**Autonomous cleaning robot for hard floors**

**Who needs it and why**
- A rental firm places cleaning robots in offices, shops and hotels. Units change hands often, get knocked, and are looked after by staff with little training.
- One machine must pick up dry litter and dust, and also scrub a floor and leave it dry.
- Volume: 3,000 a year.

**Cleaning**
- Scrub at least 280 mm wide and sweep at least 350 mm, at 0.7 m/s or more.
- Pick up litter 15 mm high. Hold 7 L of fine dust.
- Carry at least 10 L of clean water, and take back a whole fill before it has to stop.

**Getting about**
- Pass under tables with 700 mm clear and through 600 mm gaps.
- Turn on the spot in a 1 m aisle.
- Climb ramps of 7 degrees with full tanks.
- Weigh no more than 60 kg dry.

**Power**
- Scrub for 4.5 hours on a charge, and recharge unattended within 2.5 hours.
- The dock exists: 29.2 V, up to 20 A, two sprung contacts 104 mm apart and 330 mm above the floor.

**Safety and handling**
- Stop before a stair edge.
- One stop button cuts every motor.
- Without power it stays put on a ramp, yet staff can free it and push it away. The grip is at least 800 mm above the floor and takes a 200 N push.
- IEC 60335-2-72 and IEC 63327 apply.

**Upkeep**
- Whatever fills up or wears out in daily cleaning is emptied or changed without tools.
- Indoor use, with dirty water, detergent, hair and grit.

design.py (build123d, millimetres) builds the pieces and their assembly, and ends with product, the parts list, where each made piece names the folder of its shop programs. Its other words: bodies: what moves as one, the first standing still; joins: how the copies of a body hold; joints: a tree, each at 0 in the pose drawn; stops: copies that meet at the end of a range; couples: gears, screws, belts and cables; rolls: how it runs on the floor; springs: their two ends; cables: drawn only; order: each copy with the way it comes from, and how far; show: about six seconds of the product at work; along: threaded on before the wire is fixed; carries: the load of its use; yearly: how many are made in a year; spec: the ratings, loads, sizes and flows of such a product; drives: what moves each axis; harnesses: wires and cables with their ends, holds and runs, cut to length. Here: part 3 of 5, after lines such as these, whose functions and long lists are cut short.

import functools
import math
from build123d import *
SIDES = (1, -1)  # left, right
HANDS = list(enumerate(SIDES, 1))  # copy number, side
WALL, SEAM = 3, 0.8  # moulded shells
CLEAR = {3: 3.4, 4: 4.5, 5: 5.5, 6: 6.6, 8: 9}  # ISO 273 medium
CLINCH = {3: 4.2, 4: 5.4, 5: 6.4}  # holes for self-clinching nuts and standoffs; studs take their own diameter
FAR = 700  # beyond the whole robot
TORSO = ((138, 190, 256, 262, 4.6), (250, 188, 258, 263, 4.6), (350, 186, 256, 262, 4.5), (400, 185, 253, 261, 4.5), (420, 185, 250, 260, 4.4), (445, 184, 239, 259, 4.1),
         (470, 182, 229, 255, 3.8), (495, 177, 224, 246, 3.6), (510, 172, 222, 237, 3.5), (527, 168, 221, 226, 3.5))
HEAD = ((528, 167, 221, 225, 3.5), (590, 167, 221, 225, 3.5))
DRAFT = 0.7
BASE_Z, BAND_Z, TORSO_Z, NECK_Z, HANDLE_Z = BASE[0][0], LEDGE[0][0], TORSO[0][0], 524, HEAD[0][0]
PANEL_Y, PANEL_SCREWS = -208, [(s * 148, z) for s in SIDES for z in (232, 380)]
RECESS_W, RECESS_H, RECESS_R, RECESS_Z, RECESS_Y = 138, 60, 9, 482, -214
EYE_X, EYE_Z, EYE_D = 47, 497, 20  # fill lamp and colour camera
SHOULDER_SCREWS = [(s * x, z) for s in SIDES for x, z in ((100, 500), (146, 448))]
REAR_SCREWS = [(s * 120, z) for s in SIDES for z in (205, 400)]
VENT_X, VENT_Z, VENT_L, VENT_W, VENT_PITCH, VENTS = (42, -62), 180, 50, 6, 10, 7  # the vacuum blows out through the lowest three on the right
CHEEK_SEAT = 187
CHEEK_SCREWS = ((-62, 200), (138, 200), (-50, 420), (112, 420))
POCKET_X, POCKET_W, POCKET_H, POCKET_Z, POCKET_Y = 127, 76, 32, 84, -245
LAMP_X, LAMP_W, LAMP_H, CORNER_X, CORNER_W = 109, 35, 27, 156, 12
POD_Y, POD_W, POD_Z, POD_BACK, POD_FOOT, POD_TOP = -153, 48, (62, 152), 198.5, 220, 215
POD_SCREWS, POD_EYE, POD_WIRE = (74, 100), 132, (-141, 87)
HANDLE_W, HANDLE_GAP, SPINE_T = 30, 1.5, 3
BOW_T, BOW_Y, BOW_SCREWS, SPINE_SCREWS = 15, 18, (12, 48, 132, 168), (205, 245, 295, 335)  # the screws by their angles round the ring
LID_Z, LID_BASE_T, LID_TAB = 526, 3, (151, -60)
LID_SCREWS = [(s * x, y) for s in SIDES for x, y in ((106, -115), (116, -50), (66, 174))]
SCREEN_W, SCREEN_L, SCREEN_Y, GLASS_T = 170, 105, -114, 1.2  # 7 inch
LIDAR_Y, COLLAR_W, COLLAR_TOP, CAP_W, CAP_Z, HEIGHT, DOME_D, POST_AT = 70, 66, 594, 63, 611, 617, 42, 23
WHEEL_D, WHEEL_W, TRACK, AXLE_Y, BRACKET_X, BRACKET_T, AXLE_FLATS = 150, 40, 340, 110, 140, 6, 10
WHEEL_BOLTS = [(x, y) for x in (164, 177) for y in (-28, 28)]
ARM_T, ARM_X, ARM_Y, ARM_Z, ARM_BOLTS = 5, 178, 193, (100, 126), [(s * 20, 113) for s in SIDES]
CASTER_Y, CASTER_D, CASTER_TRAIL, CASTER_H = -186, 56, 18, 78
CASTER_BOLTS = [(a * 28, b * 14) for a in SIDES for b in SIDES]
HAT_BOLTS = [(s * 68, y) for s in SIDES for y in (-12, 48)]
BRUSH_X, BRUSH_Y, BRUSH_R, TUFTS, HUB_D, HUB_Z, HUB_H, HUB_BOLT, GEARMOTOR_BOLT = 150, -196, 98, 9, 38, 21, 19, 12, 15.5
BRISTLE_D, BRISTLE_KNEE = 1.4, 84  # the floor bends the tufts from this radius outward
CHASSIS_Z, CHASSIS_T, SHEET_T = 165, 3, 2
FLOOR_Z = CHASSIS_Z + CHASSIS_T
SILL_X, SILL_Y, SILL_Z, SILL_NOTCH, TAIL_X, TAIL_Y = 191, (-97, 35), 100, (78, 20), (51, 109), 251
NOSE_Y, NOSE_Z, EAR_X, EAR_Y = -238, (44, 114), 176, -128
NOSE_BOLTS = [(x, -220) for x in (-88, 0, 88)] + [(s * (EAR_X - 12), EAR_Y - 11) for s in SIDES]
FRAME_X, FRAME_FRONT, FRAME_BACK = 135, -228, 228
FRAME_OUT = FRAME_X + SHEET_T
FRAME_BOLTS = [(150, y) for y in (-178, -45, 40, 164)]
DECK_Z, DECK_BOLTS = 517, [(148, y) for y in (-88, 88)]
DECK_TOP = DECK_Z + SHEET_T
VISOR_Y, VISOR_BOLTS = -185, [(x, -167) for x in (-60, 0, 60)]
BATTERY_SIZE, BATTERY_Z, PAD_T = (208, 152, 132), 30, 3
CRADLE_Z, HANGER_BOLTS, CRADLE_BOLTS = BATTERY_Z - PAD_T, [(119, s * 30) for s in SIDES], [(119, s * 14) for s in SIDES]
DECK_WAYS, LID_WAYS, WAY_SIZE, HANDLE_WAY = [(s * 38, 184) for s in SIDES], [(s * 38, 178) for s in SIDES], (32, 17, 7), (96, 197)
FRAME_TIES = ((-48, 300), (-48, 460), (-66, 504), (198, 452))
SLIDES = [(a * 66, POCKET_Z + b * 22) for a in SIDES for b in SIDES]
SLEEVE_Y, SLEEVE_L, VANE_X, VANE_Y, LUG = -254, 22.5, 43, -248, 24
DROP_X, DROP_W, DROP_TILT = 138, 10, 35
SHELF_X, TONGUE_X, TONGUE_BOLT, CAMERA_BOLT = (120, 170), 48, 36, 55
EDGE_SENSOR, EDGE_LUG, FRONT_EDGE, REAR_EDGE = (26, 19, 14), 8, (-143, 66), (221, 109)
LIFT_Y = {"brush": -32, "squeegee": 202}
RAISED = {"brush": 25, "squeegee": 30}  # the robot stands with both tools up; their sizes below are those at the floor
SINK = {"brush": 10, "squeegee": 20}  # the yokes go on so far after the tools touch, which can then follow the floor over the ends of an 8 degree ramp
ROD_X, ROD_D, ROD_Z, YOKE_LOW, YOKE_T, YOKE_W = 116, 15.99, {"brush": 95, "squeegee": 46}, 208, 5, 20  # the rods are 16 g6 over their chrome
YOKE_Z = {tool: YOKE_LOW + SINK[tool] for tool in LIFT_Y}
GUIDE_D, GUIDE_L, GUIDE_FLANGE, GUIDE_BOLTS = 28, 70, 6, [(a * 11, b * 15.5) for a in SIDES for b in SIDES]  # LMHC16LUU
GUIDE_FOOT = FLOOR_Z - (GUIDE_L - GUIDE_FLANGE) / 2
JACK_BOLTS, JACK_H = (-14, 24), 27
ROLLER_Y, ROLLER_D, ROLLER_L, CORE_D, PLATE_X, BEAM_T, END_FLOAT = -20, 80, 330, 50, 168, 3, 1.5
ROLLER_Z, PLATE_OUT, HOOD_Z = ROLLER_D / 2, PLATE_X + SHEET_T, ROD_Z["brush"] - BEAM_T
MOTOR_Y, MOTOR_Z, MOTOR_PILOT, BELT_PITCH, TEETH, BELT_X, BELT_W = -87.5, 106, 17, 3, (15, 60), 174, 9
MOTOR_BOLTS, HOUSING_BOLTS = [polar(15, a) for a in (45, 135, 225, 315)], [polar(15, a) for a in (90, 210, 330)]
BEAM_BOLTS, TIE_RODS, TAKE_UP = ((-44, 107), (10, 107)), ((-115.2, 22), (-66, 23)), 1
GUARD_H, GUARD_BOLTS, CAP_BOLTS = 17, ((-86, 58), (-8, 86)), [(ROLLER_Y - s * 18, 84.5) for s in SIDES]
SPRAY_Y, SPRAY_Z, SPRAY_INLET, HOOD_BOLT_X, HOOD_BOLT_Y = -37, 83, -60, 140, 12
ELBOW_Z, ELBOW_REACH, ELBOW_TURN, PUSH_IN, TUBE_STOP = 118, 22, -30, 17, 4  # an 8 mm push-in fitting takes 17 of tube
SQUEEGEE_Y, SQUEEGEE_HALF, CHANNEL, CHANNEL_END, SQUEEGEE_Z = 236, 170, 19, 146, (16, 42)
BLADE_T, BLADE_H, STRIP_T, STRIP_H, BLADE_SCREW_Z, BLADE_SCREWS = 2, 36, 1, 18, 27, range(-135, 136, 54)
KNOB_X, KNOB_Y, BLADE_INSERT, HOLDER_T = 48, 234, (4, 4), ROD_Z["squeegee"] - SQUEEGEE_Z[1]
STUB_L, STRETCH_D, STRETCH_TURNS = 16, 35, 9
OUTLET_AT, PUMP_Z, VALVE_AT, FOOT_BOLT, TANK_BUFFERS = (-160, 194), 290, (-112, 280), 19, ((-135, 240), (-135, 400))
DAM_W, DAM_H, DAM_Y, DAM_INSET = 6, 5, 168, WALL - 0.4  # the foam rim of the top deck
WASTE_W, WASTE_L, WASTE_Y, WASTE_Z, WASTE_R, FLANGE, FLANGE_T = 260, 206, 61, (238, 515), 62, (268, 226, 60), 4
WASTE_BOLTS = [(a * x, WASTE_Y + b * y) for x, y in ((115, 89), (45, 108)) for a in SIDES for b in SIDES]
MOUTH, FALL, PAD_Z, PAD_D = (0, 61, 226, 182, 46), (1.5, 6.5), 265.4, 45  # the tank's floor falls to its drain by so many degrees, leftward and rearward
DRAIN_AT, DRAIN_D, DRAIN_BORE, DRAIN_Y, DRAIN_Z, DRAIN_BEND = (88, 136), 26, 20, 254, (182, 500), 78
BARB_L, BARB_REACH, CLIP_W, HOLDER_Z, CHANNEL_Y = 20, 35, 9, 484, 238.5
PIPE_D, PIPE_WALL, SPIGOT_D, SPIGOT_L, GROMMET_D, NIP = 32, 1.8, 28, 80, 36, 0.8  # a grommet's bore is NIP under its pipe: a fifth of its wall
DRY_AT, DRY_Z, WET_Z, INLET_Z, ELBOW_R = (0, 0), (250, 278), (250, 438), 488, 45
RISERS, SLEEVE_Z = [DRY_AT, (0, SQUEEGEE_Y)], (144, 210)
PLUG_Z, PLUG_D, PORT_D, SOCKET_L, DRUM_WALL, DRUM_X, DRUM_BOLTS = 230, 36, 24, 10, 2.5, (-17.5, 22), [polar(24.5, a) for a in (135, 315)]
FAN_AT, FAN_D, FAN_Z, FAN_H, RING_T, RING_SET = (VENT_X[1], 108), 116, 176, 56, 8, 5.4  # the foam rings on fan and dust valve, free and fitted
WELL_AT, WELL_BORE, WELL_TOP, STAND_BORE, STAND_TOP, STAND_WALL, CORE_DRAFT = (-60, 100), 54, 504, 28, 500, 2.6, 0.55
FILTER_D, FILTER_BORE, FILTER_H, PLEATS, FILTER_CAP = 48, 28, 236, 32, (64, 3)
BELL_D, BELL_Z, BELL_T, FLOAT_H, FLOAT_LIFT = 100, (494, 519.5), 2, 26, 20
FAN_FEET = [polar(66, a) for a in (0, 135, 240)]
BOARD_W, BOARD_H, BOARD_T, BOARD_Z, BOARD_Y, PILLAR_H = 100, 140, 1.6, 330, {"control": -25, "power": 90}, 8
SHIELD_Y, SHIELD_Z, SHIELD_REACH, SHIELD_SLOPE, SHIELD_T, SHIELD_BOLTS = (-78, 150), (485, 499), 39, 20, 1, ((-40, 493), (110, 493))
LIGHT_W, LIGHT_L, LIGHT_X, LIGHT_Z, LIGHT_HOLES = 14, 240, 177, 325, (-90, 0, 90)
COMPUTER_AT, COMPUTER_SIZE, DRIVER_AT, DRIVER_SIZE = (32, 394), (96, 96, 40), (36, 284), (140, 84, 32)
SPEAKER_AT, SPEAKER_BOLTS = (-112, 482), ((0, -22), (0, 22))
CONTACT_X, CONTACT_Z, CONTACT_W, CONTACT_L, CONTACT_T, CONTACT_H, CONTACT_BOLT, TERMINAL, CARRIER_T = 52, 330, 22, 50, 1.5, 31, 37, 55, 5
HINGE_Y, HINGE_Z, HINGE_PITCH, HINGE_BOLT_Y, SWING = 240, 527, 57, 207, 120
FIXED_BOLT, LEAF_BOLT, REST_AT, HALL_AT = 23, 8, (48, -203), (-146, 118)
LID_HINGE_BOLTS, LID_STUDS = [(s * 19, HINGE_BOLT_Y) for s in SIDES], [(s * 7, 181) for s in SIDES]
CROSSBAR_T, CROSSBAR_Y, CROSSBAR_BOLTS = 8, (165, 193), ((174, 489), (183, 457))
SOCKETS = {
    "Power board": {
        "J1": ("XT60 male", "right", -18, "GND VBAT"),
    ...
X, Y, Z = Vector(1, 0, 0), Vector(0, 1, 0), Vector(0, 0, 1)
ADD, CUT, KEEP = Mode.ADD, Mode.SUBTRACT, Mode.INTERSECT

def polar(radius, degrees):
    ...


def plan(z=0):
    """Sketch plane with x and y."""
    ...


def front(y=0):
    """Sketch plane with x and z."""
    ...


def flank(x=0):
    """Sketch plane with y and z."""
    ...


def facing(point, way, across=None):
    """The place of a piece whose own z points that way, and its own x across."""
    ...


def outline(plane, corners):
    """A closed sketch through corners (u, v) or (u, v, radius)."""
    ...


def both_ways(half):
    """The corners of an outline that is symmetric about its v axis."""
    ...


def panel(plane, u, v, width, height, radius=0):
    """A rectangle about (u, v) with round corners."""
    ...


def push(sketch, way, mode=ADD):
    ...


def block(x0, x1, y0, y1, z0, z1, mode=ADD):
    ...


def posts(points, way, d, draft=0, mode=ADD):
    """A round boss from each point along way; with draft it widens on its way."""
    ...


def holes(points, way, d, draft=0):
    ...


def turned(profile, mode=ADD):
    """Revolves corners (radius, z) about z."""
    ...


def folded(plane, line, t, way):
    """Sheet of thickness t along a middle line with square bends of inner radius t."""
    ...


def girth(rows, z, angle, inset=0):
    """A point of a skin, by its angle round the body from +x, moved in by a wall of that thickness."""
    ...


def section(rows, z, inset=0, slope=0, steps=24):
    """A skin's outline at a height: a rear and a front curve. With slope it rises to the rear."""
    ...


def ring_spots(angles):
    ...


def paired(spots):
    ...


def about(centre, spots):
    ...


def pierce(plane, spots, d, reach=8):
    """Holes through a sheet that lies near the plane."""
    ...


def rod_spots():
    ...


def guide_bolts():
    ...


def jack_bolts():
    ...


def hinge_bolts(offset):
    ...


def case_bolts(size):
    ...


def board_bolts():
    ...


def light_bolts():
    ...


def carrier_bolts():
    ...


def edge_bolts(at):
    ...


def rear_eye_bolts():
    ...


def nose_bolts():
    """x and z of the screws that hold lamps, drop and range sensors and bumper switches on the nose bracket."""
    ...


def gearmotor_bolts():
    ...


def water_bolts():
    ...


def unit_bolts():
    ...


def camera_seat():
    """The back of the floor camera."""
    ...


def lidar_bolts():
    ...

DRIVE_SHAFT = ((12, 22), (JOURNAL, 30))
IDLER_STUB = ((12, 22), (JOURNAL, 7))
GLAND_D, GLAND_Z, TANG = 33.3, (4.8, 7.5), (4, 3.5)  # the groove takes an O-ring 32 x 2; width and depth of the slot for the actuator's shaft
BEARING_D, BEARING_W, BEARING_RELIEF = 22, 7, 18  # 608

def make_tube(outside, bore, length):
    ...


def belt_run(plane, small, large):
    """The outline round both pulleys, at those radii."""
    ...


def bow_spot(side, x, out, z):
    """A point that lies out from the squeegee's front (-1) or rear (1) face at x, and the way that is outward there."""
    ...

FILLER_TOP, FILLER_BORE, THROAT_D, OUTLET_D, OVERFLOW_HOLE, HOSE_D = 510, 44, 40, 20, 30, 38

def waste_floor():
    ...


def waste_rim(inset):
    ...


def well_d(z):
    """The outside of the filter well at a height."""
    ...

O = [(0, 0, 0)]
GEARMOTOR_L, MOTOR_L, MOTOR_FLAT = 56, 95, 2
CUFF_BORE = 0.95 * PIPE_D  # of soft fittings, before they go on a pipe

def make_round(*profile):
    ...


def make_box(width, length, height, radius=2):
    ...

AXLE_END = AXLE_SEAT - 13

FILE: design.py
def make_gearmotor_shaft():
    with BuildPart() as shaft:
        turned([(0, -22), (2.99, -22), (2.99, 8), (10, 8), (10, 14), (0, 14)])
        block(2.5, 4, -4, 4, -22, -5, CUT)
    return shaft.part


def make_side_brush():
    """A cup with nine tufts, each drawn as three bundles of bristles. Free, they would reach 4 to 8 below the floor; they lie bent on it. The soft cup grips its hub, and two pegs turn it."""
    with BuildPart() as brush:
        turned([(0, HUB_Z - 3), (24, HUB_Z - 3, 3), (25, HUB_Z + 14), (HUB_D / 2 - 0.3, HUB_Z + 14), (HUB_D / 2 - 0.3, HUB_Z), (0, HUB_Z)])
        for spread in (-1, 0, 1):
            with BuildLine() as bristle:
                FilletPolyline((22.5, 0, HUB_Z + 9 + 2.1 * spread), (BRISTLE_KNEE + 5 * spread, 0, BRISTLE_D / 2), (BRUSH_R, 0, BRISTLE_D / 2), radius=30)
            path = bristle.wire()
            bundle = Solid.sweep(Face(Wire.make_circle(BRISTLE_D / 2, Plane(path @ 0, z_dir=path % 0))), path)
            add([bundle.rotate(Axis.Z, 180 + 360 * k / TUFTS + 2.5 * spread) for k in range(TUFTS)])
        pierce(plan(HUB_Z), [(0, s * HUB_BOLT) for s in SIDES], CLEAR[4])
    return brush.part


def make_eye(width, depth):
    """A sealed lamp or range sensor that looks along z through a sheet, with a tapped lug above and below."""
    with BuildPart() as eye:
        push(panel(plan(), 0, 0, width + 6, LAMP_H + 5, 2), -Z * depth)
        push(panel(plan(), 0, 0, 9, 2 * LUG + 9, 4), -Z * 5)
        push(panel(plan(), 0, 0, width, LAMP_H - 1, 1.5), Z * (SHEET_T - 0.1))
        pierce(plan(), [(0, s * LUG) for s in SIDES], 3)
    return eye.part

def make_drop_sensor():
    """Its lens lies in a slanted niche and looks down ahead."""
    cos, sin = polar(1, DROP_TILT)
    lens = Plane((0, 8.5, -1), x_dir=X, z_dir=(0, -sin, cos))
    with BuildPart() as sensor:
        add(make_eye(DROP_W, 12))
        push(panel(lens, 0, 0, DROP_W - 2, 8, 1), lens.z_dir * 10, CUT)
        posts([lens.origin], lens.z_dir * 0.6, 5)
    return sensor.part


def make_edge_sensor():
    """It is screwed on by either side and looks along -y; its origin lies between its two tapped holes."""
    length, height, width = EDGE_SENSOR
    with BuildPart() as sensor:
        push(panel(plan(), 0, 3 - height / 2, length, height, 1.5), Z * width)
        holes([(0, 3 - height, width / 2)], Y, 8)
        holes([(s * EDGE_LUG, 0, 0) for s in SIDES], Z * width, 3)
    return sensor.part


def make_bumper_switch():
    with BuildPart() as switch:
        block(-6, 6, -8, 21, -8, 0)
        for s in SIDES:
            block(-4.5, 4.5, s * 2, s * 6, 0, 13)
        pierce(plan(), [(0, 16)], 3)
    return switch.part


def make_side_sensor():
    with BuildPart() as sensor:
        push(panel(plan(), 0, 0, 30, 18, 2), Z * 12)
        push(panel(plan(), 0, 0, 20, 12, 3), Z * 17)
    return sensor.part


def make_guide_bearing():
    with BuildPart() as bearing:
        posts(O, Z * GUIDE_FLANGE, 48)
        block(-17, 17, -FAR, FAR, 0, GUIDE_FLANGE, KEEP)
        posts([(0, 0, GUIDE_FOOT - FLOOR_Z)], Z * GUIDE_L, GUIDE_D)
        pierce(plan(), [(0, 0)], ROD_D + 0.04, GUIDE_L)
        pierce(plan(), GUIDE_BOLTS, CLEAR[4])
    return bearing.part


def make_jack():
    with BuildPart() as jack:
        push(panel(plan(), sum(JACK_BOLTS) / 2, 0, 50, 22, 4), Z * JACK_H)
        posts([(29, 0, JACK_H / 2)], X * 44, 21)
        pierce(plan(), [(0, 0)], 10.06, JACK_H)
        pierce(plan(), [(x, 0) for x in JACK_BOLTS], CLEAR[4], JACK_H)
    return jack.part


def make_jack_screw(tool):
    up, collar, top = RAISED[tool], JACK_H + SINK[tool], YOKE_Z[tool] - FLOOR_Z
    return make_round((0, -up - 3), (7, -up - 3), (7, -up), (5, -up), (5, collar), (7, collar), (7, top), (3, top), (3, top + 13), (0, top + 13))


def make_roller_motor():
    with BuildPart() as motor:
        turned([(2.53, 2), (MOTOR_PILOT / 2, 2), (MOTOR_PILOT / 2, 0), (21, 0), (21, -MOTOR_L, 2), (0, -MOTOR_L), (0, -76.1), (12.5, -76.1), (12.5, -9.9), (2.53, -9.9)])
        holes([(x, y, 0) for x, y in MOTOR_BOLTS], -Z * 6, 3)
    return motor.part


def make_roller_motor_rotor():
    with BuildPart() as rotor:
        turned([(0, -76), (12, -76), (12, -10), (2.5, -10), (2.5, 16), (0, 16)])
        block(MOTOR_FLAT, 3, -3, 3, 4.8, 16, CUT)
    return rotor.part


def pulley_r(teeth):
    """Tip radius of an HTD 3M pulley."""
    return teeth * BELT_PITCH / math.tau - 0.38


def make_pulley(teeth, bore):
    """Its origin is at the belt's inner edge. The small one has flanges and a D bore, the large one a set screw and a hub that bears on the bearing."""
    with BuildPart() as pulley:
        posts([(0, 0, -0.5)], Z * (BELT_W + 1), 2 * pulley_r(teeth))
        holes([(*polar(pulley_r(teeth) - 0.3, 360 * (k + 0.5) / teeth), -0.5) for k in range(teeth)], Z * (BELT_W + 1), 1.7)
        if teeth == TEETH[0]:
            posts([(0, 0, z) for z in (-1.2, BELT_W + 0.3)], Z * 0.7, 2 * pulley_r(teeth) + 4)
            pierce(plan(), [(0, 0)], bore, 20)
            block(MOTOR_FLAT + 0.02, 3, -2, 2, -1.2, BELT_W + 1)
        else:
            posts(O, Z * (PLATE_X - BELT_X), 12)
            holes([(0, 0, BELT_W / 2)], X * 30, 4)
            pierce(plan(), [(0, 0)], bore, 20)
    return pulley.part


def make_belt():
    with BuildPart() as belt:
        push(belt_run(plan(), *(pulley_r(n) + 1.2 for n in TEETH)), Z * BELT_W)
        push(belt_run(plan(), *(pulley_r(n) for n in TEETH)), Z * BELT_W, CUT)
    return belt.part


SHAFT_X = PLATE_X - 2 * BEARING_W - DRIVE_SHAFT[0][1]
STUB_X = -PLATE_OUT + 3 + BEARING_W + IDLER_STUB[0][1]


def make_roller_brush():
    """A tubular core with twelve rows of bristles; z is its axis, the drive end up."""
    half, core, recess, floor = ROLLER_L / 2, CORE_D / 2, 151 - END_FLOAT, SHAFT_X - END_FLOAT
    with BuildPart() as roller:
        turned([(15, -half), (core, -half), (core, half), (20.5, half), (20.5, recess), (6.05, recess), (6.05, floor), (0, floor), (0, floor - 4), (core - 3, floor - 4),
                (core - 3, STUB_X + 4), (3, STUB_X + 4), (3, STUB_X), (6.05, STUB_X), (6.05, -158), (15, -158)])
        block(-13, 13, -2.1, 2.1, SHAFT_X + 6, 152, CUT)
        with PolarLocations((core + ROLLER_D / 2) / 2 - 0.55, 12):
            Box(ROLLER_D / 2 - core + 1, 3, ROLLER_L - 2)
    return roller.part


def make_spray_bar():
    stub = ELBOW_Z - TUBE_STOP - SPRAY_Z
    with BuildPart() as bar:
        posts([(-155, 0, 0)], X * 310, 9)
        posts([(s * HOOD_BOLT_X, 0, -3) for s in SIDES], Z * (HOOD_Z - WALL - SPRAY_Z + 3), 11)
        posts([(SPRAY_INLET, 0, 0)], Z * stub, 8)
        holes([(-130, 0, 0)], X * 260, 5)
        holes([(SPRAY_INLET, 0, 0)], Z * stub, 4)
        holes([(x, 0, 0) for x in range(-125, 126, 50)], Vector(0, 4, -5), 1.2)
        holes([(s * HOOD_BOLT_X, 0, -1.5) for s in SIDES], Z * 10, 4)
    return bar.part


def make_elbow(stem, d, reach):
    """A push-in elbow for 6 mm tube: the stem comes along z, the tube leaves along x."""
    with BuildPart() as elbow:
        posts([(0, 0, -stem)], Z * (stem + 7), d)
        posts(O, X * reach, 11)
        holes([(0, 0, -stem)], Z * (stem - TUBE_STOP), 8)
        holes([(0, 0, -stem)], Z * (stem + 2.5), 6)
        holes(O, X * reach, 4)
    return elbow.part


def make_inline(d, length):
    """A pump or valve on a foot, with a 6 mm port at each end; the water runs along y."""
    with BuildPart() as unit:
        push(panel(plan(), 0, 0, 2 * FOOT_BOLT + 9, 16, 3), Z * 3)
        block(-7, 7, -8, 8, 0, 10)
        posts([(0, -length / 2, 17)], Y * length, d)
        posts([(0, -length / 2 - 10, 17)], Y * (length + 20), 11)
        holes([(0, -length / 2 - 10, 17)], Y * (length + 20), 4)
        pierce(plan(), paired([(FOOT_BOLT, 0)]), CLEAR[4], 3)
    return unit.part


FAN_OUTLET = (0, 13.5, VENT_L, 25)  # x, z, width, height


def make_fan_housing():
    r = FAN_D / 2
    with BuildPart() as housing:
        turned([(0, 0), (r, 0), (r, FAN_H, 2), (0, FAN_H)])
        push(panel(front(), *FAN_OUTLET, 3), Y * 70)
        posts([(x * 0.95, y * 0.95, 0) for x, y in FAN_FEET], Z * 3, 20)
        turned([(0, FAN_H), (14, FAN_H), (14, FAN_H - 2), (r - 2, FAN_H - 2), (r - 2, 3), (32, 3), (32, 38), (4.03, 38),
                (4.03, 33.1), (15.5, 33.1), (15.5, 4.9), (0, 4.9)], CUT)
        push(panel(front(40), *FAN_OUTLET[:2], FAN_OUTLET[2] - 4, FAN_OUTLET[3] - 4, 1), Y * 30, CUT)
        pierce(plan(), FAN_FEET, CLEAR[4], 3)
    return housing.part


def make_fan_impeller():
    with BuildPart() as impeller:
        turned([(0, 5), (15, 5), (15, 33), (4, 33), (4, 40), (48, 40), (48, 41.5), (0, 41.5)])
        with Locations((0, 0, 46)), PolarLocations(30, 9):
            Box(32, 1.2, 10, rotation=(0, 0, 35))
    return impeller.part


def make_muffler():
    """Leads the exhaust from the fan to the rear shell, which squeezes its end."""
    start, length = front(FAN_D / 2 + 2), 90.5
    with BuildPart() as muffler:
        push(panel(start, *FAN_OUTLET[:2], FAN_OUTLET[2] + 10, FAN_OUTLET[3] + 10, 8), Y * length)
        push(panel(start, *FAN_OUTLET, 3), Y * length, CUT)
    return muffler.part


ACTUATOR_D, ACTUATOR_L, ACTUATOR_FLANGE = 37, 44, 3


def make_valve_actuator():
    with BuildSketch() as flange:
        SlotCenterPoint((0, 0), DRUM_BOLTS[0], 7)
    with BuildPart() as case:
        push(flange.sketch, Z * ACTUATOR_FLANGE)
        turned([(0, 0), (ACTUATOR_D / 2, 0), (ACTUATOR_D / 2, ACTUATOR_L, 2), (0, ACTUATOR_L)])
        turned([(0, 0), (5.03, 0), (5.03, 7.9), (10.2, 7.9), (10.2, 14.1), (0, 14.1)], CUT)
        pierce(plan(), DRUM_BOLTS, 3.2, ACTUATOR_FLANGE)
    return case.part


def make_valve_actuator_shaft():
    with BuildPart() as shaft:
        turned([(0, -TANG[1]), (5, -TANG[1]), (5, 8), (10, 8), (10, 14), (0, 14)])
        for s in SIDES:
            block(-6, 6, s * (TANG[0] / 2 - 0.02), s * 6, -TANG[1], 0, CUT)
    return shaft.part


def make_o_ring(bore, cord):
    with BuildPart() as ring:
        Torus((bore + cord) / 2, cord / 2)
    return ring.part


def make_deck_seal():
    """A rim round filler and tank mouth, ahead of the cable ways; along the deck's edge the shells press on it and close the gap. Drawn free."""
    def inside(inset, y):
        return (Pos(0, 0, DECK_TOP - NECK_Z) * section(TORSO, NECK_Z, inset)).split(front(y))
    with BuildPart() as seal:
        push(inside(DAM_INSET, DAM_Y), Z * DAM_H)
        push(inside(DAM_INSET + DAM_W, DAM_Y - DAM_W), Z * DAM_H, CUT)
    return seal.part


def make_grommet(hole, bore, wall=WALL, lip=2):
    """For a wall that rises from z = 0; the lip lies under it."""
    r = hole / 2
    return make_round((bore / 2, -2), (r + lip, -2), (r + lip, 0), (r, 0), (r, wall), (r + 2, wall), (r + 2, wall + 2), (bore / 2, wall + 2))


def make_oval_grommet(wall):
    def oval(z, grow):
        return panel(plan(z), 0, 0, WAY_SIZE[0] + 2 * grow, WAY_SIZE[1] + 2 * grow, WAY_SIZE[2] + grow)
    with BuildPart() as grommet:
        push(oval(0, 0), Z * wall)
        push([oval(-1, 1), oval(wall, 1)], Z)
        push(oval(-1, -1), Z * (wall + 2), CUT)
    return grommet.part


HOSE_END = WASTE_Y + WASTE_L / 2 - 14


def make_bend(points, radius, outside, bore):
    """A hose or pipe through these points; it starts upright."""
    with BuildPart() as bend:
        with BuildLine():
            FilletPolyline(*points, radius=radius)
        with BuildSketch(Plane(points[0])):
            Circle(outside / 2)
            Circle(bore / 2, mode=CUT)
        sweep()
    return bend.part


def make_suction_hose():
    return make_bend([(0, SQUEEGEE_Y, WET_Z[1] - 18), (0, SQUEEGEE_Y, INLET_Z), (0, HOSE_END, INLET_Z)], ELBOW_R, HOSE_D, CUFF_BORE)


STRETCH_Z = (SQUEEGEE_Z[1] + RAISED["squeegee"] + STUB_L, SLEEVE_Z[0])


def make_squeegee_hose():
    """Between its cuffs it is 34 to 106 long as the squeegee floats, and follows it out of the carrier's slots; pulled further, the lower cuff slips off."""
    (z0, z1), r, low, high = STRETCH_Z, STRETCH_D / 2, (SPIGOT_D - NIP) / 2, CUFF_BORE / 2
    folds = [(r - 3 * (1 - k % 2), z0 + (z1 - z0) * k / (2 * STRETCH_TURNS)) for k in range(1, 2 * STRETCH_TURNS)]
    return make_round((low, z0), (low, z0 - STUB_L + 1), (low + 3, z0 - STUB_L + 1), (low + 3, z0), *folds, (high + 3, z1), (high + 3, z1 + STUB_L), (high, z1 + STUB_L), (high, z1),
                      *((u - 1, z) for u, z in reversed(folds)))


def make_drain_elbow():
    return make_bend([(0, 0, BARB_REACH), (0, 0, 0), (0, BARB_REACH, 0)], BARB_REACH - BARB_L - 2, DRAIN_BORE + 0.4, DRAIN_BORE - 4)


def make_drain_hose():
    """Stowed, with its end 40 above the probe; pulled out of its holder and laid down, it empties the tank."""
    (x, y), (low, top) = DRAIN_AT, DRAIN_Z
    return make_bend([(x, DRAIN_Y, top), (x, DRAIN_Y, low), (x, y + BARB_REACH - BARB_L, low)], DRAIN_BEND, DRAIN_D, DRAIN_BORE)


def make_drain_plug():
    """Its wing nut swells it in the hose; a strap and ring keep it there when it is out."""
    r, bore = DRAIN_D / 2, DRAIN_BORE / 2
    with BuildPart() as plug:
        turned([(0, -18), (bore, -18), (bore + 0.5, -15), (bore + 0.5, 0), (r, 0), (r, 2), (0, 2)])
        push(panel(front(-1.5), 0, 5, 20, 8, 2), Y * 3)
        turned([(r, -8), (r + 1.5, -8), (r + 1.5, -4), (r, -4)])
        folded(front(-2.5), [(1 - r, 1), (-r - 14, 1), (-r - 14, -6), (-r - 0.5, -6)], 1, Y * 5)
    return plug.part


def make_hose_holder():
    """A spring clip, about the hose; its back lies on the channel's floor."""
    back = CHANNEL_Y - DRAIN_Y
    with BuildPart() as clip:
        for inset, mode in ((0, ADD), (0.6, CUT)):
            posts([(0, 0, -5)], Z * 10, DRAIN_D + 0.6 - 2 * inset, mode=mode)
            block(inset - 5, 5 - inset, back + inset, 0, -5, 5, mode)
        block(-10, 10, 0, DRAIN_D, -5, 5, CUT)
        pierce(front(back), [(0, 0)], CLEAR[3], 1)
    return clip.part


def make_hose_clip():
    with BuildPart() as clip:
        add(make_tube(DRAIN_D + 1, DRAIN_D - 0.4, CLIP_W))
        posts([(-10, -DRAIN_D / 2 - 4, CLIP_W / 2)], X * 20, 8)
    return clip.part


INLET_R, INLET_CUFF, BASKET_D, BASKET_L = 22.5, 9, 44, 62
BASKET_AT = (INLET_R + INLET_CUFF, HOSE_END - INLET_R, INLET_Z)


def make_inlet_elbow():
    """Turns the squeegee's jet along the tank's rear wall, away from the bell."""
    return make_bend([(0, 0, -INLET_CUFF), (0, 0, INLET_R), (INLET_R + INLET_CUFF, 0, INLET_R)], INLET_R, HOSE_D + 4, HOSE_D - NIP)


def make_waste_basket():
    r, neck = BASKET_D / 2, HOSE_D / 2
    with BuildPart() as basket:
        turned([(neck, -INLET_CUFF), (neck, 0), (r, 0), (r, BASKET_L, 3), (0, BASKET_L), (0, BASKET_L - 2), (r - 2, BASKET_L - 2), (r - 2, 2), (neck - 2, 2), (neck - 2, -INLET_CUFF)])
        with Locations((0, 0, BASKET_L / 2 + 2)), PolarLocations(r - 1, 20):
            Box(4, 2, BASKET_L - 14, mode=CUT)
    return basket.part


def make_air_filter():
    """It hangs dry in its well by a soft cap, and the air passes it from the inside: 15 L/s through 0.14 m2 of pleats is 0.1 m/s. Its origin is the well's rim."""
    def star(inset):
        return outline(plan(), [polar((FILTER_BORE / 2 + 1.5 if k % 2 else FILTER_D / 2 + 1) - inset, 180 * k / PLEATS) for k in range(2 * PLEATS)])
    r, top, grip, low = FILTER_CAP[0] / 2, FILTER_CAP[1], well_d(WELL_TOP) / 2, BELL_Z[0] - WELL_TOP
    with BuildPart() as cartridge:
        push(star(0), -Z * FILTER_H)
        push(star(1.5), -Z * FILTER_H, CUT)
        posts([(0, 0, -FILTER_H)], Z * 3, FILTER_D + 2.4)
        turned([(FILTER_BORE / 2 - 0.2, 0), (grip, 0), (well_d(BELL_Z[0]) / 2, low), (r, low), (r, top), (FILTER_BORE / 2 - 0.2, top, 2)])
    return cartridge.part


BAG_Z, COLLAR_D = 484, 44  # the bag's collar on the dust standpipe


def make_dust_bag():
    """Drawn swollen by the air; it folds through the deck's mouth. Its collar is pushed down over the standpipe, and it is taken out to scrub."""
    def cloth(t):
        gap, (x, y) = WALL + 3 + t, WELL_AT
        with BuildPart() as solid:
            extrude(Pos(0, 0, 1 - t) * waste_rim(gap), amount=WASTE_Z[0] - WASTE_Z[1] - 8, taper=DRAFT)
            split(bisect_by=waste_floor().offset(gap))
            for z, r in ((0, 35 + t), (BELL_Z[0] - FLOAT_LIFT - FLOAT_H - 8 - t, BELL_D / 2 + 4 + t)):
                push(outline(plan(z), [(x + r, y - r, r), (x + r, FAR), (-FAR, FAR), (-FAR, y - r)]), Z * FAR, CUT)
            for z, r in ((PAD_Z + 5 + t, 29 + t), (BAG_Z + t, 20 + t)):
                push(outline(plan(z), both_ways([(r, -FAR), (r, r, r - 1)])), -Z * FAR, CUT)
            block(-FAR, FAR, BASKET_AT[1] - BASKET_D / 2 - 2 - t, FAR, INLET_Z - BASKET_D / 2 - 2 - t, FAR, CUT)
        return solid.part
    outside, inside = cloth(0), cloth(1)
    with BuildPart() as bag:
        add(outside)
        add(inside, mode=CUT)
        holes([(*DRY_AT, BAG_Z - 2)], Z * 6, COLLAR_D)
    return bag.part


def make_battery():
    with BuildPart() as battery:
        push(panel(plan(), 0, 0, *BATTERY_SIZE[:2], 8), Z * BATTERY_SIZE[2])
        chamfer(battery.faces().filter_by(Axis.Z).edges(), 3)
    return battery.part


def make_finned_case(size):
    with BuildPart() as case:
        push(panel(plan(), 0, 0, size[0], size[1] + 18, 3), Z * 3)
        push(panel(plan(), 0, 0, size[0], size[1] - 2, 3), Z * size[2])
        with Locations((0, 0, size[2])), GridLocations(8, 0, size[0] // 8 - 1, 1):
            Box(5, size[1], 14, mode=CUT)
        pierce(plan(), case_bolts(size), CLEAR[4])
        holes([(x, y, 3) for x, y in case_bolts(size)], Z * size[2], 13)
    return case.part


def make_speaker():
    with BuildPart() as speaker:
        push(panel(plan(), 0, 0, 10, 52, 4), Z * 3)
        push(panel(plan(), 0, 0, 34, 34, 4), Z * 19)
        push(panel(flank(-17), 0, 10, 24, 12, 5), X * 2, CUT)
        pierce(plan(), SPEAKER_BOLTS, CLEAR[3])
    return speaker.part


CAMERA_L = VISOR_Y - RECESS_Y - 2.6


def make_camera(size, lenses, bolt):
    """It looks along z; lenses: x, diameter and length of each barrel."""
    with BuildPart() as camera:
        add(make_box(*size, 6))
        for x, d, length in lenses:
            posts([(x, 0, size[2])], Z * length, d)
            holes([(x, 0, size[2] + length)], -Z * 0.5, 0.6 * d)
        holes([(x, y, 0) for x, y in paired([bolt])], Z * 6, 3)
    return camera.part


def make_screen():
    with BuildPart() as screen:
        push(panel(plan(), 0, 0, SCREEN_W, SCREEN_L, 2.5), -Z * GLASS_T)
        push(panel(plan(), 0, 0, SCREEN_W - 10, SCREEN_L - 10, 2), -Z * 8)
        push(panel(plan(), 0, 10, 90, 50, 2), -Z * 18)
    return screen.part


def make_lidar():
    with BuildPart() as lidar:
        push(panel(plan(), 0, 0, 50, 50, 8), Z * LIDAR_H)
        holes([(x, y - LIDAR_Y, 0) for x, y in lidar_bolts()], Z * 7, 3)
    return lidar.part


KEYS_Y, KEYS_T = 2.4 - HEAD[0][2], 6.5


LEAF_W, HINGE_W, BARREL_D, HINGE_PIN = 32, 60, 28, 16


def sector(radius, start, end, mode):
    push(outline(flank(-LEAF_W / 2), [(0, 0), *(polar(radius, a) for a in range(start, end + 1, 10))]), X * LEAF_W, mode)


def make_handle_hinge_base():
    """The fixed half of a locking hinge, about its axis; the key on its pin is the end stop."""
    low, reach = DECK_TOP - HINGE_Z, HINGE_BOLT_Y - HINGE_Y
    with BuildPart() as base:
        posts([(-LEAF_W / 2, 0, 0)], X * LEAF_W, HINGE_PIN)
        for s in SIDES:
            posts([(s * LEAF_W / 2, 0, 0)], X * s * (HINGE_W - LEAF_W) / 2, BARREL_D)
            block(s * LEAF_W / 2, s * HINGE_W / 2, reach - 12, 0, low, low + 8)
            holes([(s * HINGE_W / 2, 0, 0)], -X * s * 6, 14)  # takes the release button at either end
        sector(11, -130, -90, ADD)
        pierce(plan(low), paired([(FIXED_BOLT, reach)]), 6)
    return base.part


def make_handle_hinge_leaf():
    half, top, reach = LEAF_W / 2 - 0.1, HANDLE_Z - HINGE_Z, HINGE_BOLT_Y - HINGE_Y
    with BuildPart() as leaf:
        posts([(-half, 0, 0)], X * 2 * half, BARREL_D)
        block(-half, half, reach - 12, 0, top - 8, top)
        holes([(-half, 0, 0)], X * 2 * half, HINGE_PIN)
        sector(11.3, -130, SWING - 90, CUT)
        pierce(plan(top), paired([(LEAF_BOLT, reach)]), CLEAR[6])
        pierce(plan(top - 8), paired([(LEAF_BOLT, reach)]), 12, 3.5)
    return leaf.part


def make_lid_hinge_base():
    """The fixed half of a torque hinge, about its axis."""
    low, spots = DECK_TOP - HINGE_Z, about((0, -HINGE_Y), LID_HINGE_BOLTS)
    with BuildPart() as base:
        posts([(-25, 0, 0)], X * 50, 6)
        for s in SIDES:
            posts([(s * 12.5, 0, 0)], X * s * 12.5, 14)
            block(s * 12.5, s * 25, spots[0][1] - 7, 0, low, low + 3)
        pierce(plan(low), spots, CLEAR[4])
    return base.part


def make_lid_hinge_leaf():
    top, spots = LID_Z - LID_BASE_T - HINGE_Z, about((0, -HINGE_Y), LID_STUDS)
    with BuildPart() as leaf:
        posts([(-12.4, 0, 0)], X * 24.8, 14)
        block(-12.4, 12.4, spots[0][1] - 10, 0, top - 3, top)
        posts([(x, y, top) for x, y in spots], Z * 10, 4)
        holes([(-13, 0, 0)], X * 26, 6)
    return leaf.part


def make_tie_mount():
    with BuildPart() as mount:
        push(panel(plan(), 0, 0, 13, 13, 1), Z)
        block(-3, 3, -3, 3, 1, TIE_H)
        block(-1.8, 1.8, -3, 3, 1, 2.8, CUT)
    return mount.part


# ---------------------------------------------------------------- standard parts

HEADS = {"ISO7380": (1.9, 0.55, 0.4), "ISO4762": (1.66, 1, 0.08), "TAPPING": (1.9, 0.83, 0.35), "DIN653": (4, 0.85, 0.12)}  # diameter, height and edge radius of the head, in thread diameters


def screw_sizes(standard):
    kind, size = standard.split()[:2]
    return kind, *(float(v) for v in size.lstrip("M").split("x"))


def hexagon(z, across):
    return outline(plan(z), [polar(across / math.sqrt(3), 60 * k) for k in range(6)])


@functools.cache
def make_screw(standard):
    kind, d, length = screw_sizes(standard)
    across, high, edge = (f * d for f in HEADS[kind])
    tip = [(0.1 * d, -length), (d / 2, 0.8 * d - length)] if kind == "TAPPING" else [(0.38 * d, -length), (d / 2, 0.12 * d - length)]
    with BuildPart() as screw:
        turned([(0, -length), *tip, (d / 2, 0), (across / 2, 0), (across / 2, high, edge), (0, high)])
        if kind != "DIN653":
            push(hexagon(high, 0.62 * d), -Z * 0.6 * high, CUT)
    return screw.part


def make_nut(d, across, height):
    with BuildPart() as nut:
        push(hexagon(0, across), Z * height)
        holes(O, Z * height, d)
    return nut.part


@functools.cache
def make_lock_nut(d):
    across, body, height = {3: (5.5, 2.4, 4), 4: (7, 3.2, 5), 6: (10, 5.2, 7)}[d]  # ISO 10511
    with BuildPart() as nut:
        push(hexagon(0, across), Z * body)
        posts(O, Z * height, 0.9 * across)
        holes(O, Z * height, d)
    return nut.part


def make_clinch_nut(d):
    r = {4: 7.9, 5: 8.7}[d] / 2
    return make_round((d / 2, -0.9), (CLINCH[d] / 2, -0.9), (CLINCH[d] / 2, 0), (r, 0), (r, 2), (d / 2, 2))


def make_stud(d, length):
    return make_round((0, 0), (d / 2, 0), (d / 2, length - 0.4), (d / 2 - 0.4, length), (0, length))


def make_buffer(d, height):
    """Self-adhesive; it hangs under z = 0."""
    return make_round((0, 0), (d / 2, 0), (0.42 * d, -height), (0, -height))


def make_pillar(d, length, stud=0):
    """Hexagon spacer, tapped above; below it is tapped too, or has a stud."""
    with BuildPart() as pillar:
        push(hexagon(0, 1.5 * d + 1), Z * length)
        posts(O, -Z * stud if stud else Z * 3 * d, d, mode=ADD if stud else CUT)
        holes([(0, 0, length)], -Z * 3 * d, d)
    return pillar.part


def heads(plane, spots, way):
    return [(plane.from_local_coords(spot), way) for spot in spots]


def both_flanks(x, spots, way=1):
    return [h for s in SIDES for h in heads(flank(s * x), spots, X * s * way)]


def on_yokes(up):
    return [(Vector(0, y, YOKE_Z[tool] + RAISED[tool] + up), Z, X) for tool, y in LIFT_Y.items()]


def on_rods(up):
    return [(spot + X * s * ROD_X, Z) for spot, *_ in on_yokes(up) for s in SIDES]


def blade_heads(side):
    hollow = 0.02 * (side < 0)  # the wide heads span the front strip's hollow face
    return [bow_spot(side, x, BLADE_T + STRIP_T + hollow, BLADE_SCREW_Z) for x in BLADE_SCREWS]


def raised(tool, places):
    """Places on a tool, with the tool lifted."""
    return [(Vector(spot) + Z * RAISED[tool], *ways) for spot, *ways in places]


# Each set of screws: its standard, and for each screw where its head bears and which way the head faces. Those that join metal to metal get thread lock
SCREWS = {
    "Wheel bracket screw": ("ISO4762 M6x10", heads(plan(FLOOR_Z), paired(about((0, AXLE_Y), WHEEL_BOLTS)), Z)),
    "Tip arm screw": ("ISO4762 M6x10", both_flanks(BRACKET_X - ARM_T, about((AXLE_Y, 0), ARM_BOLTS), -1)),
    "Caster bracket screw": ("ISO7380 M5x8", heads(plan(CHASSIS_Z - CHASSIS_T), about((0, CASTER_Y), HAT_BOLTS), -Z)),
    "Caster screw": ("ISO7380 M5x8", heads(plan(CASTER_H - 3), about((0, CASTER_Y), CASTER_BOLTS), -Z)),
    "Hanger screw": ("ISO7380 M5x8", heads(plan(CHASSIS_Z - SHEET_T), paired(about((0, AXLE_Y), HANGER_BOLTS)), -Z)),
    "Cradle screw": ("ISO7380 M5x8", heads(plan(CRADLE_Z - SHEET_T), paired(about((0, AXLE_Y), CRADLE_BOLTS)), -Z)),
    "Nose screw": ("ISO7380 M5x8", heads(plan(CHASSIS_Z - SHEET_T), NOSE_BOLTS, -Z)),
    "Frame screw": ("ISO7380 M5x8", heads(plan(FLOOR_Z + SHEET_T), paired(FRAME_BOLTS), Z)),
    "Sensor screw": ("ISO7380 M3x6", heads(front(NOSE_Y), nose_bolts(), -Y) + heads(plan(NOSE_Z[0]), gearmotor_bolts(), -Z)),
    "Front edge screw": ("ISO7380 M3x6", both_flanks(EAR_X - SHEET_T, edge_bolts(FRONT_EDGE), -1)),
    "Rear edge screw": ("ISO7380 M3x10", both_flanks(ARM_X, edge_bolts(REAR_EDGE))),
    "Rear sensor screw": ("ISO7380 M3x8", heads(front(TAIL_Y), rear_eye_bolts(), Y)),
    "Valve screw": ("TAPPING 2.9x13", heads(flank(DRUM_X[1] + ACTUATOR_FLANGE), [spot for _, y in RISERS for spot in about((y, PLUG_Z), DRUM_BOLTS)], X)),
    "Holder screw": ("ISO7380 M3x8", heads(front(CHANNEL_Y + 0.6), [(DRAIN_AT[0], HOLDER_Z)], Y)),
    "Bumper screw": ("TAPPING 3.9x32", heads(front(SLEEVE_Y + SLEEVE_L + 1), SLIDES, Y)),
    "Pod screw": ("TAPPING 3.9x38", both_flanks(EAR_X - SHEET_T, [(POD_Y, z) for z in POD_SCREWS], -1)),
    "Guide screw": ("ISO4762 M4x10", heads(plan(FLOOR_Z + GUIDE_FLANGE), guide_bolts(), Z)),
    "Jack fixing screw": ("ISO7380 M4x35", heads(plan(FLOOR_Z + JACK_H), jack_bolts(), Z)),
    "Rod foot screw": ("ISO7380 M6x16", raised("brush", heads(plan(HOOD_Z), rod_spots()[:2], -Z)) + raised("squeegee", heads(plan(SQUEEGEE_Z[1]), rod_spots()[2:], -Z))),
    "Rod head screw": ("ISO7380 M6x16", on_rods(YOKE_T + 2)),
    **{name: (standard, raised("brush", places)) for name, standard, places in (
        ("Beam screw", "ISO7380 M4x8", both_flanks(PLATE_OUT, BEAM_BOLTS)),
        ("Tray rail screw", "ISO7380 M4x10", both_flanks(PLATE_OUT, TIE_RODS)),
        ("Spray bar screw", "ISO7380 M4x12", heads(plan(HOOD_Z + BEAM_T), paired([(HOOD_BOLT_X, SPRAY_Y)]), Z)),
        ("Hood screw", "ISO7380 M4x10", heads(plan(HOOD_Z - WALL), paired([(HOOD_BOLT_X, HOOD_BOLT_Y)]), -Z)),
        ("Roller drive screw", "ISO7380 M3x6", heads(flank(PLATE_OUT), about((ROLLER_Y, ROLLER_Z), HOUSING_BOLTS) + about((MOTOR_Y, MOTOR_Z), MOTOR_BOLTS), X)),
        ("Cap thumb screw", "DIN653 M4x8 knurled thumb screw", heads(flank(-PLATE_OUT - WALL), CAP_BOLTS, -X)))},
    "Squeegee knob": ("DIN653 M5x12 knurled thumb screw", raised("squeegee", heads(plan(ROD_Z["squeegee"]), paired([(KNOB_X, KNOB_Y)]), Z))),
    "Blade screw": ("DIN653 M3x8 knurled thumb screw", raised("squeegee", [(spot + Y * SQUEEGEE_Y, way) for s in SIDES for spot, way in blade_heads(s)])),
    "Board screw": ("ISO7380 M3x6", heads(flank(FRAME_OUT + PILLAR_H + BOARD_T), board_bolts(), X)),
    "Light board screw": ("ISO7380 M3x6", both_flanks(LIGHT_X + BOARD_T, light_bolts())),
    "Frame tie screw": ("ISO7380 M4x10", both_flanks(FRAME_OUT, FRAME_TIES)),
    "Tank screw": ("ISO7380 M3x8", heads(plan(WASTE_Z[1] - FLANGE_T - 0.8), WASTE_BOLTS, -Z)),
    "Deck screw": ("ISO7380 M4x8", heads(plan(DECK_TOP), paired(DECK_BOLTS), Z)),
    "Crossbar screw": ("ISO4762 M6x10", both_flanks(FRAME_OUT, CROSSBAR_BOLTS)),

    "Camera bracket screw": ("ISO7380 M4x8", heads(plan(DECK_TOP), VISOR_BOLTS, Z)),
    "Camera screw": ("ISO7380 M3x6", heads(front(VISOR_Y + SHEET_T), paired([(CAMERA_BOLT, EYE_Z)]), Y) + heads(camera_seat().offset(-SHEET_T), paired([(TONGUE_BOLT, -2)]), -camera_seat().z_dir)),
    "Shoulder shell screw": ("TAPPING 3.9x13", heads(front(VISOR_Y + SHEET_T), SHOULDER_SCREWS, Y)),
    "Front panel screw": ("TAPPING 3.9x13", heads(front(PANEL_Y + SHEET_T), PANEL_SCREWS, Y)),
    "Carrier screw": ("ISO7380 M4x10", heads(front(FRAME_BACK + CARRIER_T), paired(carrier_bolts()), Y)),
    "Contact screw": ("ISO7380 M4x16", heads(front(FRAME_BACK + CARRIER_T + CONTACT_T), paired([(CONTACT_X, z) for _, z in carrier_bolts()]), Y)),
    "Terminal screw": ("ISO7380 M4x10", heads(front(FRAME_BACK + CARRIER_T + CONTACT_T), paired([(CONTACT_X, CONTACT_Z + TERMINAL)]), Y)),
    "Handle hinge screw": ("ISO7380 M6x16", heads(plan(DECK_Z - CROSSBAR_T), hinge_bolts(FIXED_BOLT), -Z)),
    "Handle leaf screw": ("ISO7380 M6x20", heads(plan(HANDLE_Z - 4.5), hinge_bolts(LEAF_BOLT), -Z)),
    "Lid hinge screw": ("ISO7380 M4x12", heads(plan(DECK_TOP + 3), LID_HINGE_BOLTS, Z)),
    "Bow screw": ("ISO7380 M4x25", heads(plan(HANDLE_Z), ring_spots(BOW_SCREWS), -Z)),
    "Spine screw": ("ISO7380 M4x10", heads(plan(HANDLE_Z), ring_spots(SPINE_SCREWS), -Z)),
    "Lid screw": ("ISO7380 M4x10", heads(plan(LID_Z - LID_BASE_T), LID_SCREWS, -Z)),
    "Lidar screw": ("ISO7380 M3x8", heads(plan(LID_Z - LID_BASE_T - 1), lidar_bolts(), -Z)),
    "Rear shell screw": ("ISO7380 M4x8", heads(front(FRAME_BACK + WALL), REAR_SCREWS, Y)),
    "Side shell screw": ("ISO7380 M4x8", both_flanks(CHEEK_SEAT + 2.5, CHEEK_SCREWS)),
}

# Each set of nylon-insert nuts: its thread, and where each nut bears
LOCK_NUTS = {
    "Yoke nut": (6, on_yokes(YOKE_T)),
    "Guard nut": (4, raised("brush", heads(flank(PLATE_OUT + WALL), GUARD_BOLTS, X))),
    "Fan nut": (4, heads(plan(FAN_Z + 3), about(FAN_AT, FAN_FEET), Z)),
    "Unit nut": (4, heads(flank(FRAME_OUT + 3), water_bolts(), X) + heads(flank(-FRAME_OUT - 3), unit_bolts(), -X)),
    "Speaker nut": (3, both_flanks(FRAME_OUT + 3, about(SPEAKER_AT, SPEAKER_BOLTS))),
    "Shield nut": (3, heads(flank(FRAME_OUT + SHIELD_T), SHIELD_BOLTS, X)),
    "Holder nut": (3, heads(front(CHANNEL_Y - 2.5), [(DRAIN_AT[0], HOLDER_Z)], -Y)),
    "Contact nut": (4, [(Vector(p.X, FRAME_BACK, p.Z), -Y) for p, _ in SCREWS["Contact screw"][1]]),
    "Terminal nut": (4, [(p - Y * CONTACT_T, -Y) for p, _ in SCREWS["Terminal screw"][1]]),
    "Lid leaf nut": (4, heads(plan(LID_Z), LID_STUDS, Z)),
}

# Self-clinching nuts, studs and standoffs, by the sheet that each is pressed into
FRAMES = {"Left side frame-1": 1, "Right side frame-1": -1}
CLINCHED = {
    "Clinch nut M5": {
        "Chassis-1": heads(plan(FLOOR_Z), NOSE_BOLTS + about((0, CASTER_Y), HAT_BOLTS) + paired(about((0, AXLE_Y), HANGER_BOLTS)), Z) + heads(plan(CHASSIS_Z), paired(FRAME_BOLTS), -Z),
        "Caster bracket-1": heads(plan(CASTER_H + CHASSIS_T), about((0, CASTER_Y), CASTER_BOLTS), Z),
        **{f"Battery hanger-{k}": heads(plan(CRADLE_Z + SHEET_T), [(s * x, AXLE_Y + y) for x, y in CRADLE_BOLTS], Z) for k, s in HANDS}},
    "Clinch nut M4": {
        "Chassis-1": heads(plan(CHASSIS_Z), jack_bolts() + about(FAN_AT, FAN_FEET), -Z),
        "Deck beam-1": raised("brush", both_flanks(PLATE_X - BEAM_T, BEAM_BOLTS, -1) + heads(plan(HOOD_Z + BEAM_T), paired([(HOOD_BOLT_X, HOOD_BOLT_Y)]), Z)),
        "Idle plate-1": raised("brush", heads(flank(-PLATE_X), CAP_BOLTS, X)),
        "Camera bracket-1": heads(plan(DECK_Z - SHEET_T), VISOR_BOLTS, -Z),
        **{frame: [h for h in heads(plan(DECK_Z - SHEET_T), paired(DECK_BOLTS), -Z) + heads(front(FRAME_BACK - SHEET_T), REAR_SCREWS + paired(carrier_bolts()), -Y) if h[0].X * s > 0]
           for frame, s in FRAMES.items()}},
    "Clinch stud M4": {
        "Drive plate-1": raised("brush", heads(flank(PLATE_X), GUARD_BOLTS, X)),
        **{frame: heads(flank(s * FRAME_X), [*CHEEK_SCREWS, *(water_bolts() if s > 0 else unit_bolts())], X * s) for frame, s in FRAMES.items()}},
    "Clinch stud M3": {frame: heads(flank(s * FRAME_X), [*light_bolts(), *about(SPEAKER_AT, SPEAKER_BOLTS), *SHIELD_BOLTS * (s > 0)], X * s) for frame, s in FRAMES.items()},
    "Board standoff": {"Left side frame-1": heads(flank(FRAME_X), board_bolts(), X)},
    "Tank standoff": {"Top deck-1": heads(plan(DECK_TOP), WASTE_BOLTS, -Z)},
}


def lock_nuts(name):
    d, places = LOCK_NUTS[name]
    return at_each(places, make_lock_nut(d))


def clinched(name, piece):
    return at_each([place for places in CLINCHED[name].values() for place in places], piece)


def screws(name):
    standard, places = SCREWS[name]
    return [facing(*place) * make_screw(standard) for place in places]


def at_each(places, piece):
    return [facing(*place) * piece for place in places]


LIDAR_PILLAR, LIDAR_H, PUMP_L, VALVE_L = 35, 29, 72, 36


# ---------------------------------------------------------------- wiring
#
# Rail          Source                                     Volts  Amps  Load: driver or input (harness)
# VBAT          battery, with its own BMS and 40 A fuse    25.6   28    power board (Battery)
# VDOCK         dock, over contacts, F2, ideal diode       29.2   20    battery (Charging), flat or switched off too; no current comes back to the contacts
# +24V_WHEELS   stop relays K2 and K1, F3                  25.6   9.8   hub motors, brakes, Hall sensors, encoders: wheel driver (Wheels, Hub motor)
# +24V_FAN      stop relays K2 and K1, F4                  25.6   9.8   vacuum motor: its own driver (Fan)
# +24V_ROLLER   stop relays K2 and K1, F5                  25.6   3.9   roller motor: its own driver (Roller)
# +24V_AUX      stop relays K2 and K1, F6                  25.6   2.5   lifts: two bridges (Lifts); suction valves (Lifts), brush motors (Nose), pump and valve (Water): low-side switches
# VIN           F7, main switch                            25.6   2.2   the three converters (Stop, Link)
# +12V          5 A converter on the power board           12     3.8   computer with its USB units and speakers, light strips: switch (Upper); headlamps: switch (Nose); relay coils
# +5V           converter on the power board               5      0.8   range, drop and edge sensors: CAN (Nose, Rear); bumper, level and handle switches: inputs (Nose, Level, Upper)
# +3V3          converter on the control board             3.3    0.2   microcontroller, lift potentiometers (Lifts); keypad: two inputs, and an output for its lamps (Upper, Keypad)
# USB           computer                                   5      2     cameras (Upper), lidar and screen (Lid); the computer also drives the speakers (Upper)
# Each contact of the stop button feeds the coil of one stop relay (Stop): pressing it takes the power from every motor, and the computer stays on.
# The control reads the voltage behind each relay before it starts. Without power, the springs of the wheel brakes hold 160 N; an 8 degree ramp pulls with 105.
# The control reads each brush motor's current at a shunt, and switches a stalled one off.
# One lever at the rear frees both brakes by hand, and stays down; the control tries them against the motors before each start.

TIE_H = 4


def in_handle(angle):
    return girth(HEAD, HANDLE_Z + SPINE_T + BOW_T * (angle > 0) + 1.3, angle, 8.5)


def on_frame(side, y, z, bundle, along=Y):
    return f"{'Left' if side > 0 else 'Right'} side frame-1", Vector(side * FRAME_OUT, y, z), X * side, along, bundle


# Tie mounts: what each sticks on, where, the way it faces, the way of the bundle, and the bundle's diameter
MOUNTS = {
    **{name: ("Chassis-1", Vector(x, y, FLOOR_Z), Z, along, d) for name, x, y, along, d in (
        ("floor1", 36, 32, X, 6), ("floor2", -60, 31, X, 6), ("floor3", 60, 86, X, 6), ("floor4", 46, 140, Y, 4), ("floor5", 10, 45, X, 6), ("floor6", 124, 93, Y, 3))},
    **{name: ("Chassis-1", Vector(x, y, CHASSIS_Z), -Z, along, d) for name, x, y, along, d in (
        ("under1", 74, -42, Y, 5), ("under2", 20, -72, X, 5), ("rear1", 140, 212, Y, 3), ("rear2", 44, 213, X, 3), ("rear3", -44, 213, X, 3), ("rear4", -120, 234, X, 3))},
    **{f"hanger{k}": (f"Battery hanger-{k}", Vector(s * (BATTERY_SIZE[0] / 2 + 3), 86, 120), X * s, Vector(0, -0.6, 0.8), 6) for k, s in HANDS},
    **{f"nose{k}": ("Nose bracket-1", Vector(x, NOSE_Y + SHEET_T, 136), Y, X, 5) for k, x in enumerate((84, -10, -84), 1)},
    "left1": on_frame(1, -112, 219, 6), "left2": on_frame(1, -112, 350, 4), "left3": on_frame(1, -70, 474, 3), "left4": on_frame(1, 5, 438, 5), "left5": on_frame(1, 124, 440, 7),
    "left6": on_frame(1, 182, 262, 10, Z), "left7": on_frame(1, -46, 211, 6), "left8": on_frame(1, 142, 422, 3),
    "right1": on_frame(-1, 128, 440, 5), "right2": on_frame(-1, -40, 486, 7), "right3": on_frame(-1, -116, 444, 7), "right4": on_frame(-1, 142, 392, 7),
    "right5": on_frame(-1, 55, 466, 2),
    "ring1": ("Handle bow-1", girth(HEAD, HANDLE_Z + SPINE_T + BOW_T, 36, 14), Z, (in_handle(35) - in_handle(37)).normalized(), 3),
    **{name: ("Lid base-1", Vector(x, y, LID_Z), Z, Y, d) for name, x, y, d in (("lid1", 38, 150, 4), ("lid2", -38, 124, 7), ("lid3", -38, 10, 4))},
}


def mounts(host, copy=1):
    return [f"Tie mount-{k}" for k, mount in enumerate(MOUNTS.values(), 1) if mount[0] == f"{host}-{copy}"]


def hold(at, along, **how):
    return {**how, "at": list(at), "along": list(along)}


def ties(*names):
    return {name: hold(at + way * (TIE_H + d / 2), along, tie=f"Tie mount-{k}") for k, (name, (_, at, way, along, d)) in enumerate(MOUNTS.items(), 1) if name in names}


def end(on, by, at, out, row=None, **more):
    return {"on": on, "by": by, "at": list(at), "out": list(out), **({"row": list(row)} if row else {}), **more}


def plugs(*names):
    """Ends at the boards: P3 is J3 of the power board, C3 of the control board."""
    return {name: {"board": f"{board_of(name)}-1", "ref": f"J{name[1:]}"} for name in names}


def board_of(name):
    return "Power board" if name[0] == "P" else "Control board"


def leads(plug, pin, units, *cores):
    """Wires from a board's plug, from that pin on, to pins 1, 2 ... of each unit in turn. cores: size and amps."""
    nets, stops, wires = SOCKETS[board_of(plug)][f"J{plug[1:]}"][3].split()[pin - 1:], units.split(), []
    for k, (net, (size, amps)) in enumerate(zip(nets, cores)):
        colour = "black" if net == "GND" else "red" if net[0] == "+" or net[:2] in ("VB", "VD") else ("white", "blue", "yellow", "green")[k % 4]
        pins = [f"{plug}.{pin + k}", *(f"{stop}.{k + 1}" for stop in stops)]
        wires += [[net, a, b, f"{size} {colour}", amps] for a, b in zip(pins, pins[1:])]
    return wires


def harness(name, after, ends, runs, wires=(), holds=None, cables=()):
    return {"name": name, "after": after, "ends": ends, "holds": holds or {}, "runs": runs, "wires": list(wires), "cables": list(cables)}


def hose(name, source, sink, run, holds=None):
    return harness(name, "Water strainer-1", {"in": end(source[0], "fitting", *source[1:]), "out": end(sink[0], "fitting", *sink[1:])}, [run], holds=holds,
                   cables=[{"kind": "PU hose", "d": 6, "from": "in", "to": "out"}])


def usb(source, sink):
    return {"kind": "USB cable", "d": 3.2, "from": source, "to": sink, "amps": 0.6}


def taped(angle):
    return hold(in_handle(angle), (in_handle(angle - 1) - in_handle(angle + 1)).normalized(), by="tape", on="Handle spine-1")


FINE, SMALL, FLEXING = ("AWG28", 0.1), ("AWG26", 0.5), ("AWG26 silicone", 0.2)
HUB_CORES = [*((f"PHASE_{p}", f"{c} 0.75 mm2", 5) for p, c in zip("UVW", ("yellow", "green", "blue"))), ("ENC_5V", "red", 0.1), ("ENC_0V", "black", 0.1),
             *((net, c, 0.01) for net, c in zip(("HALL_U", "HALL_V", "HALL_W", "ENC_A", "ENC_B"), ("brown", "orange", "violet", "grey", "white"))), ("BRAKE_24V", "pink", 0.2), ("BRAKE_0V", "black", 0.2)]
KEYS_PAIR, KEY_WIRES = (70, 210, 442), leads("C6", 7, "keys pad", *[("AWG28 silicone", 0.01)] * 4)  # the handle's lead parts from the body at a plug pair
EYE_TOP, EYE_Y, PORT_X = POCKET_Z + (LAMP_H + 5) / 2, NOSE_Y + SHEET_T + 8.5, FRAME_OUT + 17
CASE_X, DRIVER_FOOT = -FRAME_OUT - 15, DRIVER_AT[1] - DRIVER_SIZE[1] / 2 + 1
COMPUTER_BACK, COMPUTER_TOP = COMPUTER_AT[0] + COMPUTER_SIZE[0] / 2, COMPUTER_AT[1] + COMPUTER_SIZE[1] / 2 - 1
ELBOW_WAY = Vector(*polar(1, ELBOW_TURN))


def hub_lead(k, run, holds):
    s = SIDES[k - 1]
    return harness(f"Hub motor {k}", "Unit nut-5",
                   {"hub": end(f"Hub motor stator-{k}", "lead", (s * (TRACK / 2 + AXLE_END), AXLE_Y, WHEEL_D / 2), -X * s),
                    "driver": end("Wheel driver-1", "Mini-Fit 2x6", (CASE_X, 10 + 30 * k, DRIVER_FOOT), -Z, Y, keyed="coloured sleeve", fitted_in_place=True)}, [["hub", *run, "driver"]], holds=holds,
                   cables=[{"kind": "12x0.14 robot cable", "d": 6, "from": "driver", "to": "hub", "cores": [[f"{net}_{k}", str(p), str(p), *core] for p, (net, *core) in enumerate(HUB_CORES, 1)]}])


HARNESSES = [
    harness("Battery", "Handle hinge screw-1", {**plugs("P1"), "pack": end("Battery-1", "lead", (BATTERY_SIZE[0] / 2, 166, 100), X, Y, pitch=5)},
            [["P1", 66, "left6", 185, [138, 170, 226], [118, 163, 166], [124, 165, 125], "pack"]], leads("P1", 1, "pack", *[("AWG12 silicone", 28)] * 2), ties("left6")),
    harness("Charging", "Carrier screw-1",
            {**plugs("P2"), **{f"bar{k}": end(f"Terminal screw-{k}", "ring M4", (s * CONTACT_X, FRAME_BACK + CARRIER_T, CONTACT_Z + TERMINAL), X, -Y) for k, s in HANDS}},
            [["P2", 68, [138, 184, 376], "fork", 73, [88, 208, 388], [94, 224, 386], "bar1"], ["fork", 120, "riser", 47, "bar2"]],
            [["GND", "P2.1", "bar2.1", "AWG12 silicone black", 20], ["VDOCK", "P2.2", "bar1.1", "AWG12 silicone red", 20]],
            {"fork": hold((108, 192, 390), X), "riser": hold((0, SQUEEGEE_Y - PIPE_D / 2 - 2.5, 392), X, by="tape", on="Water riser-1")}),
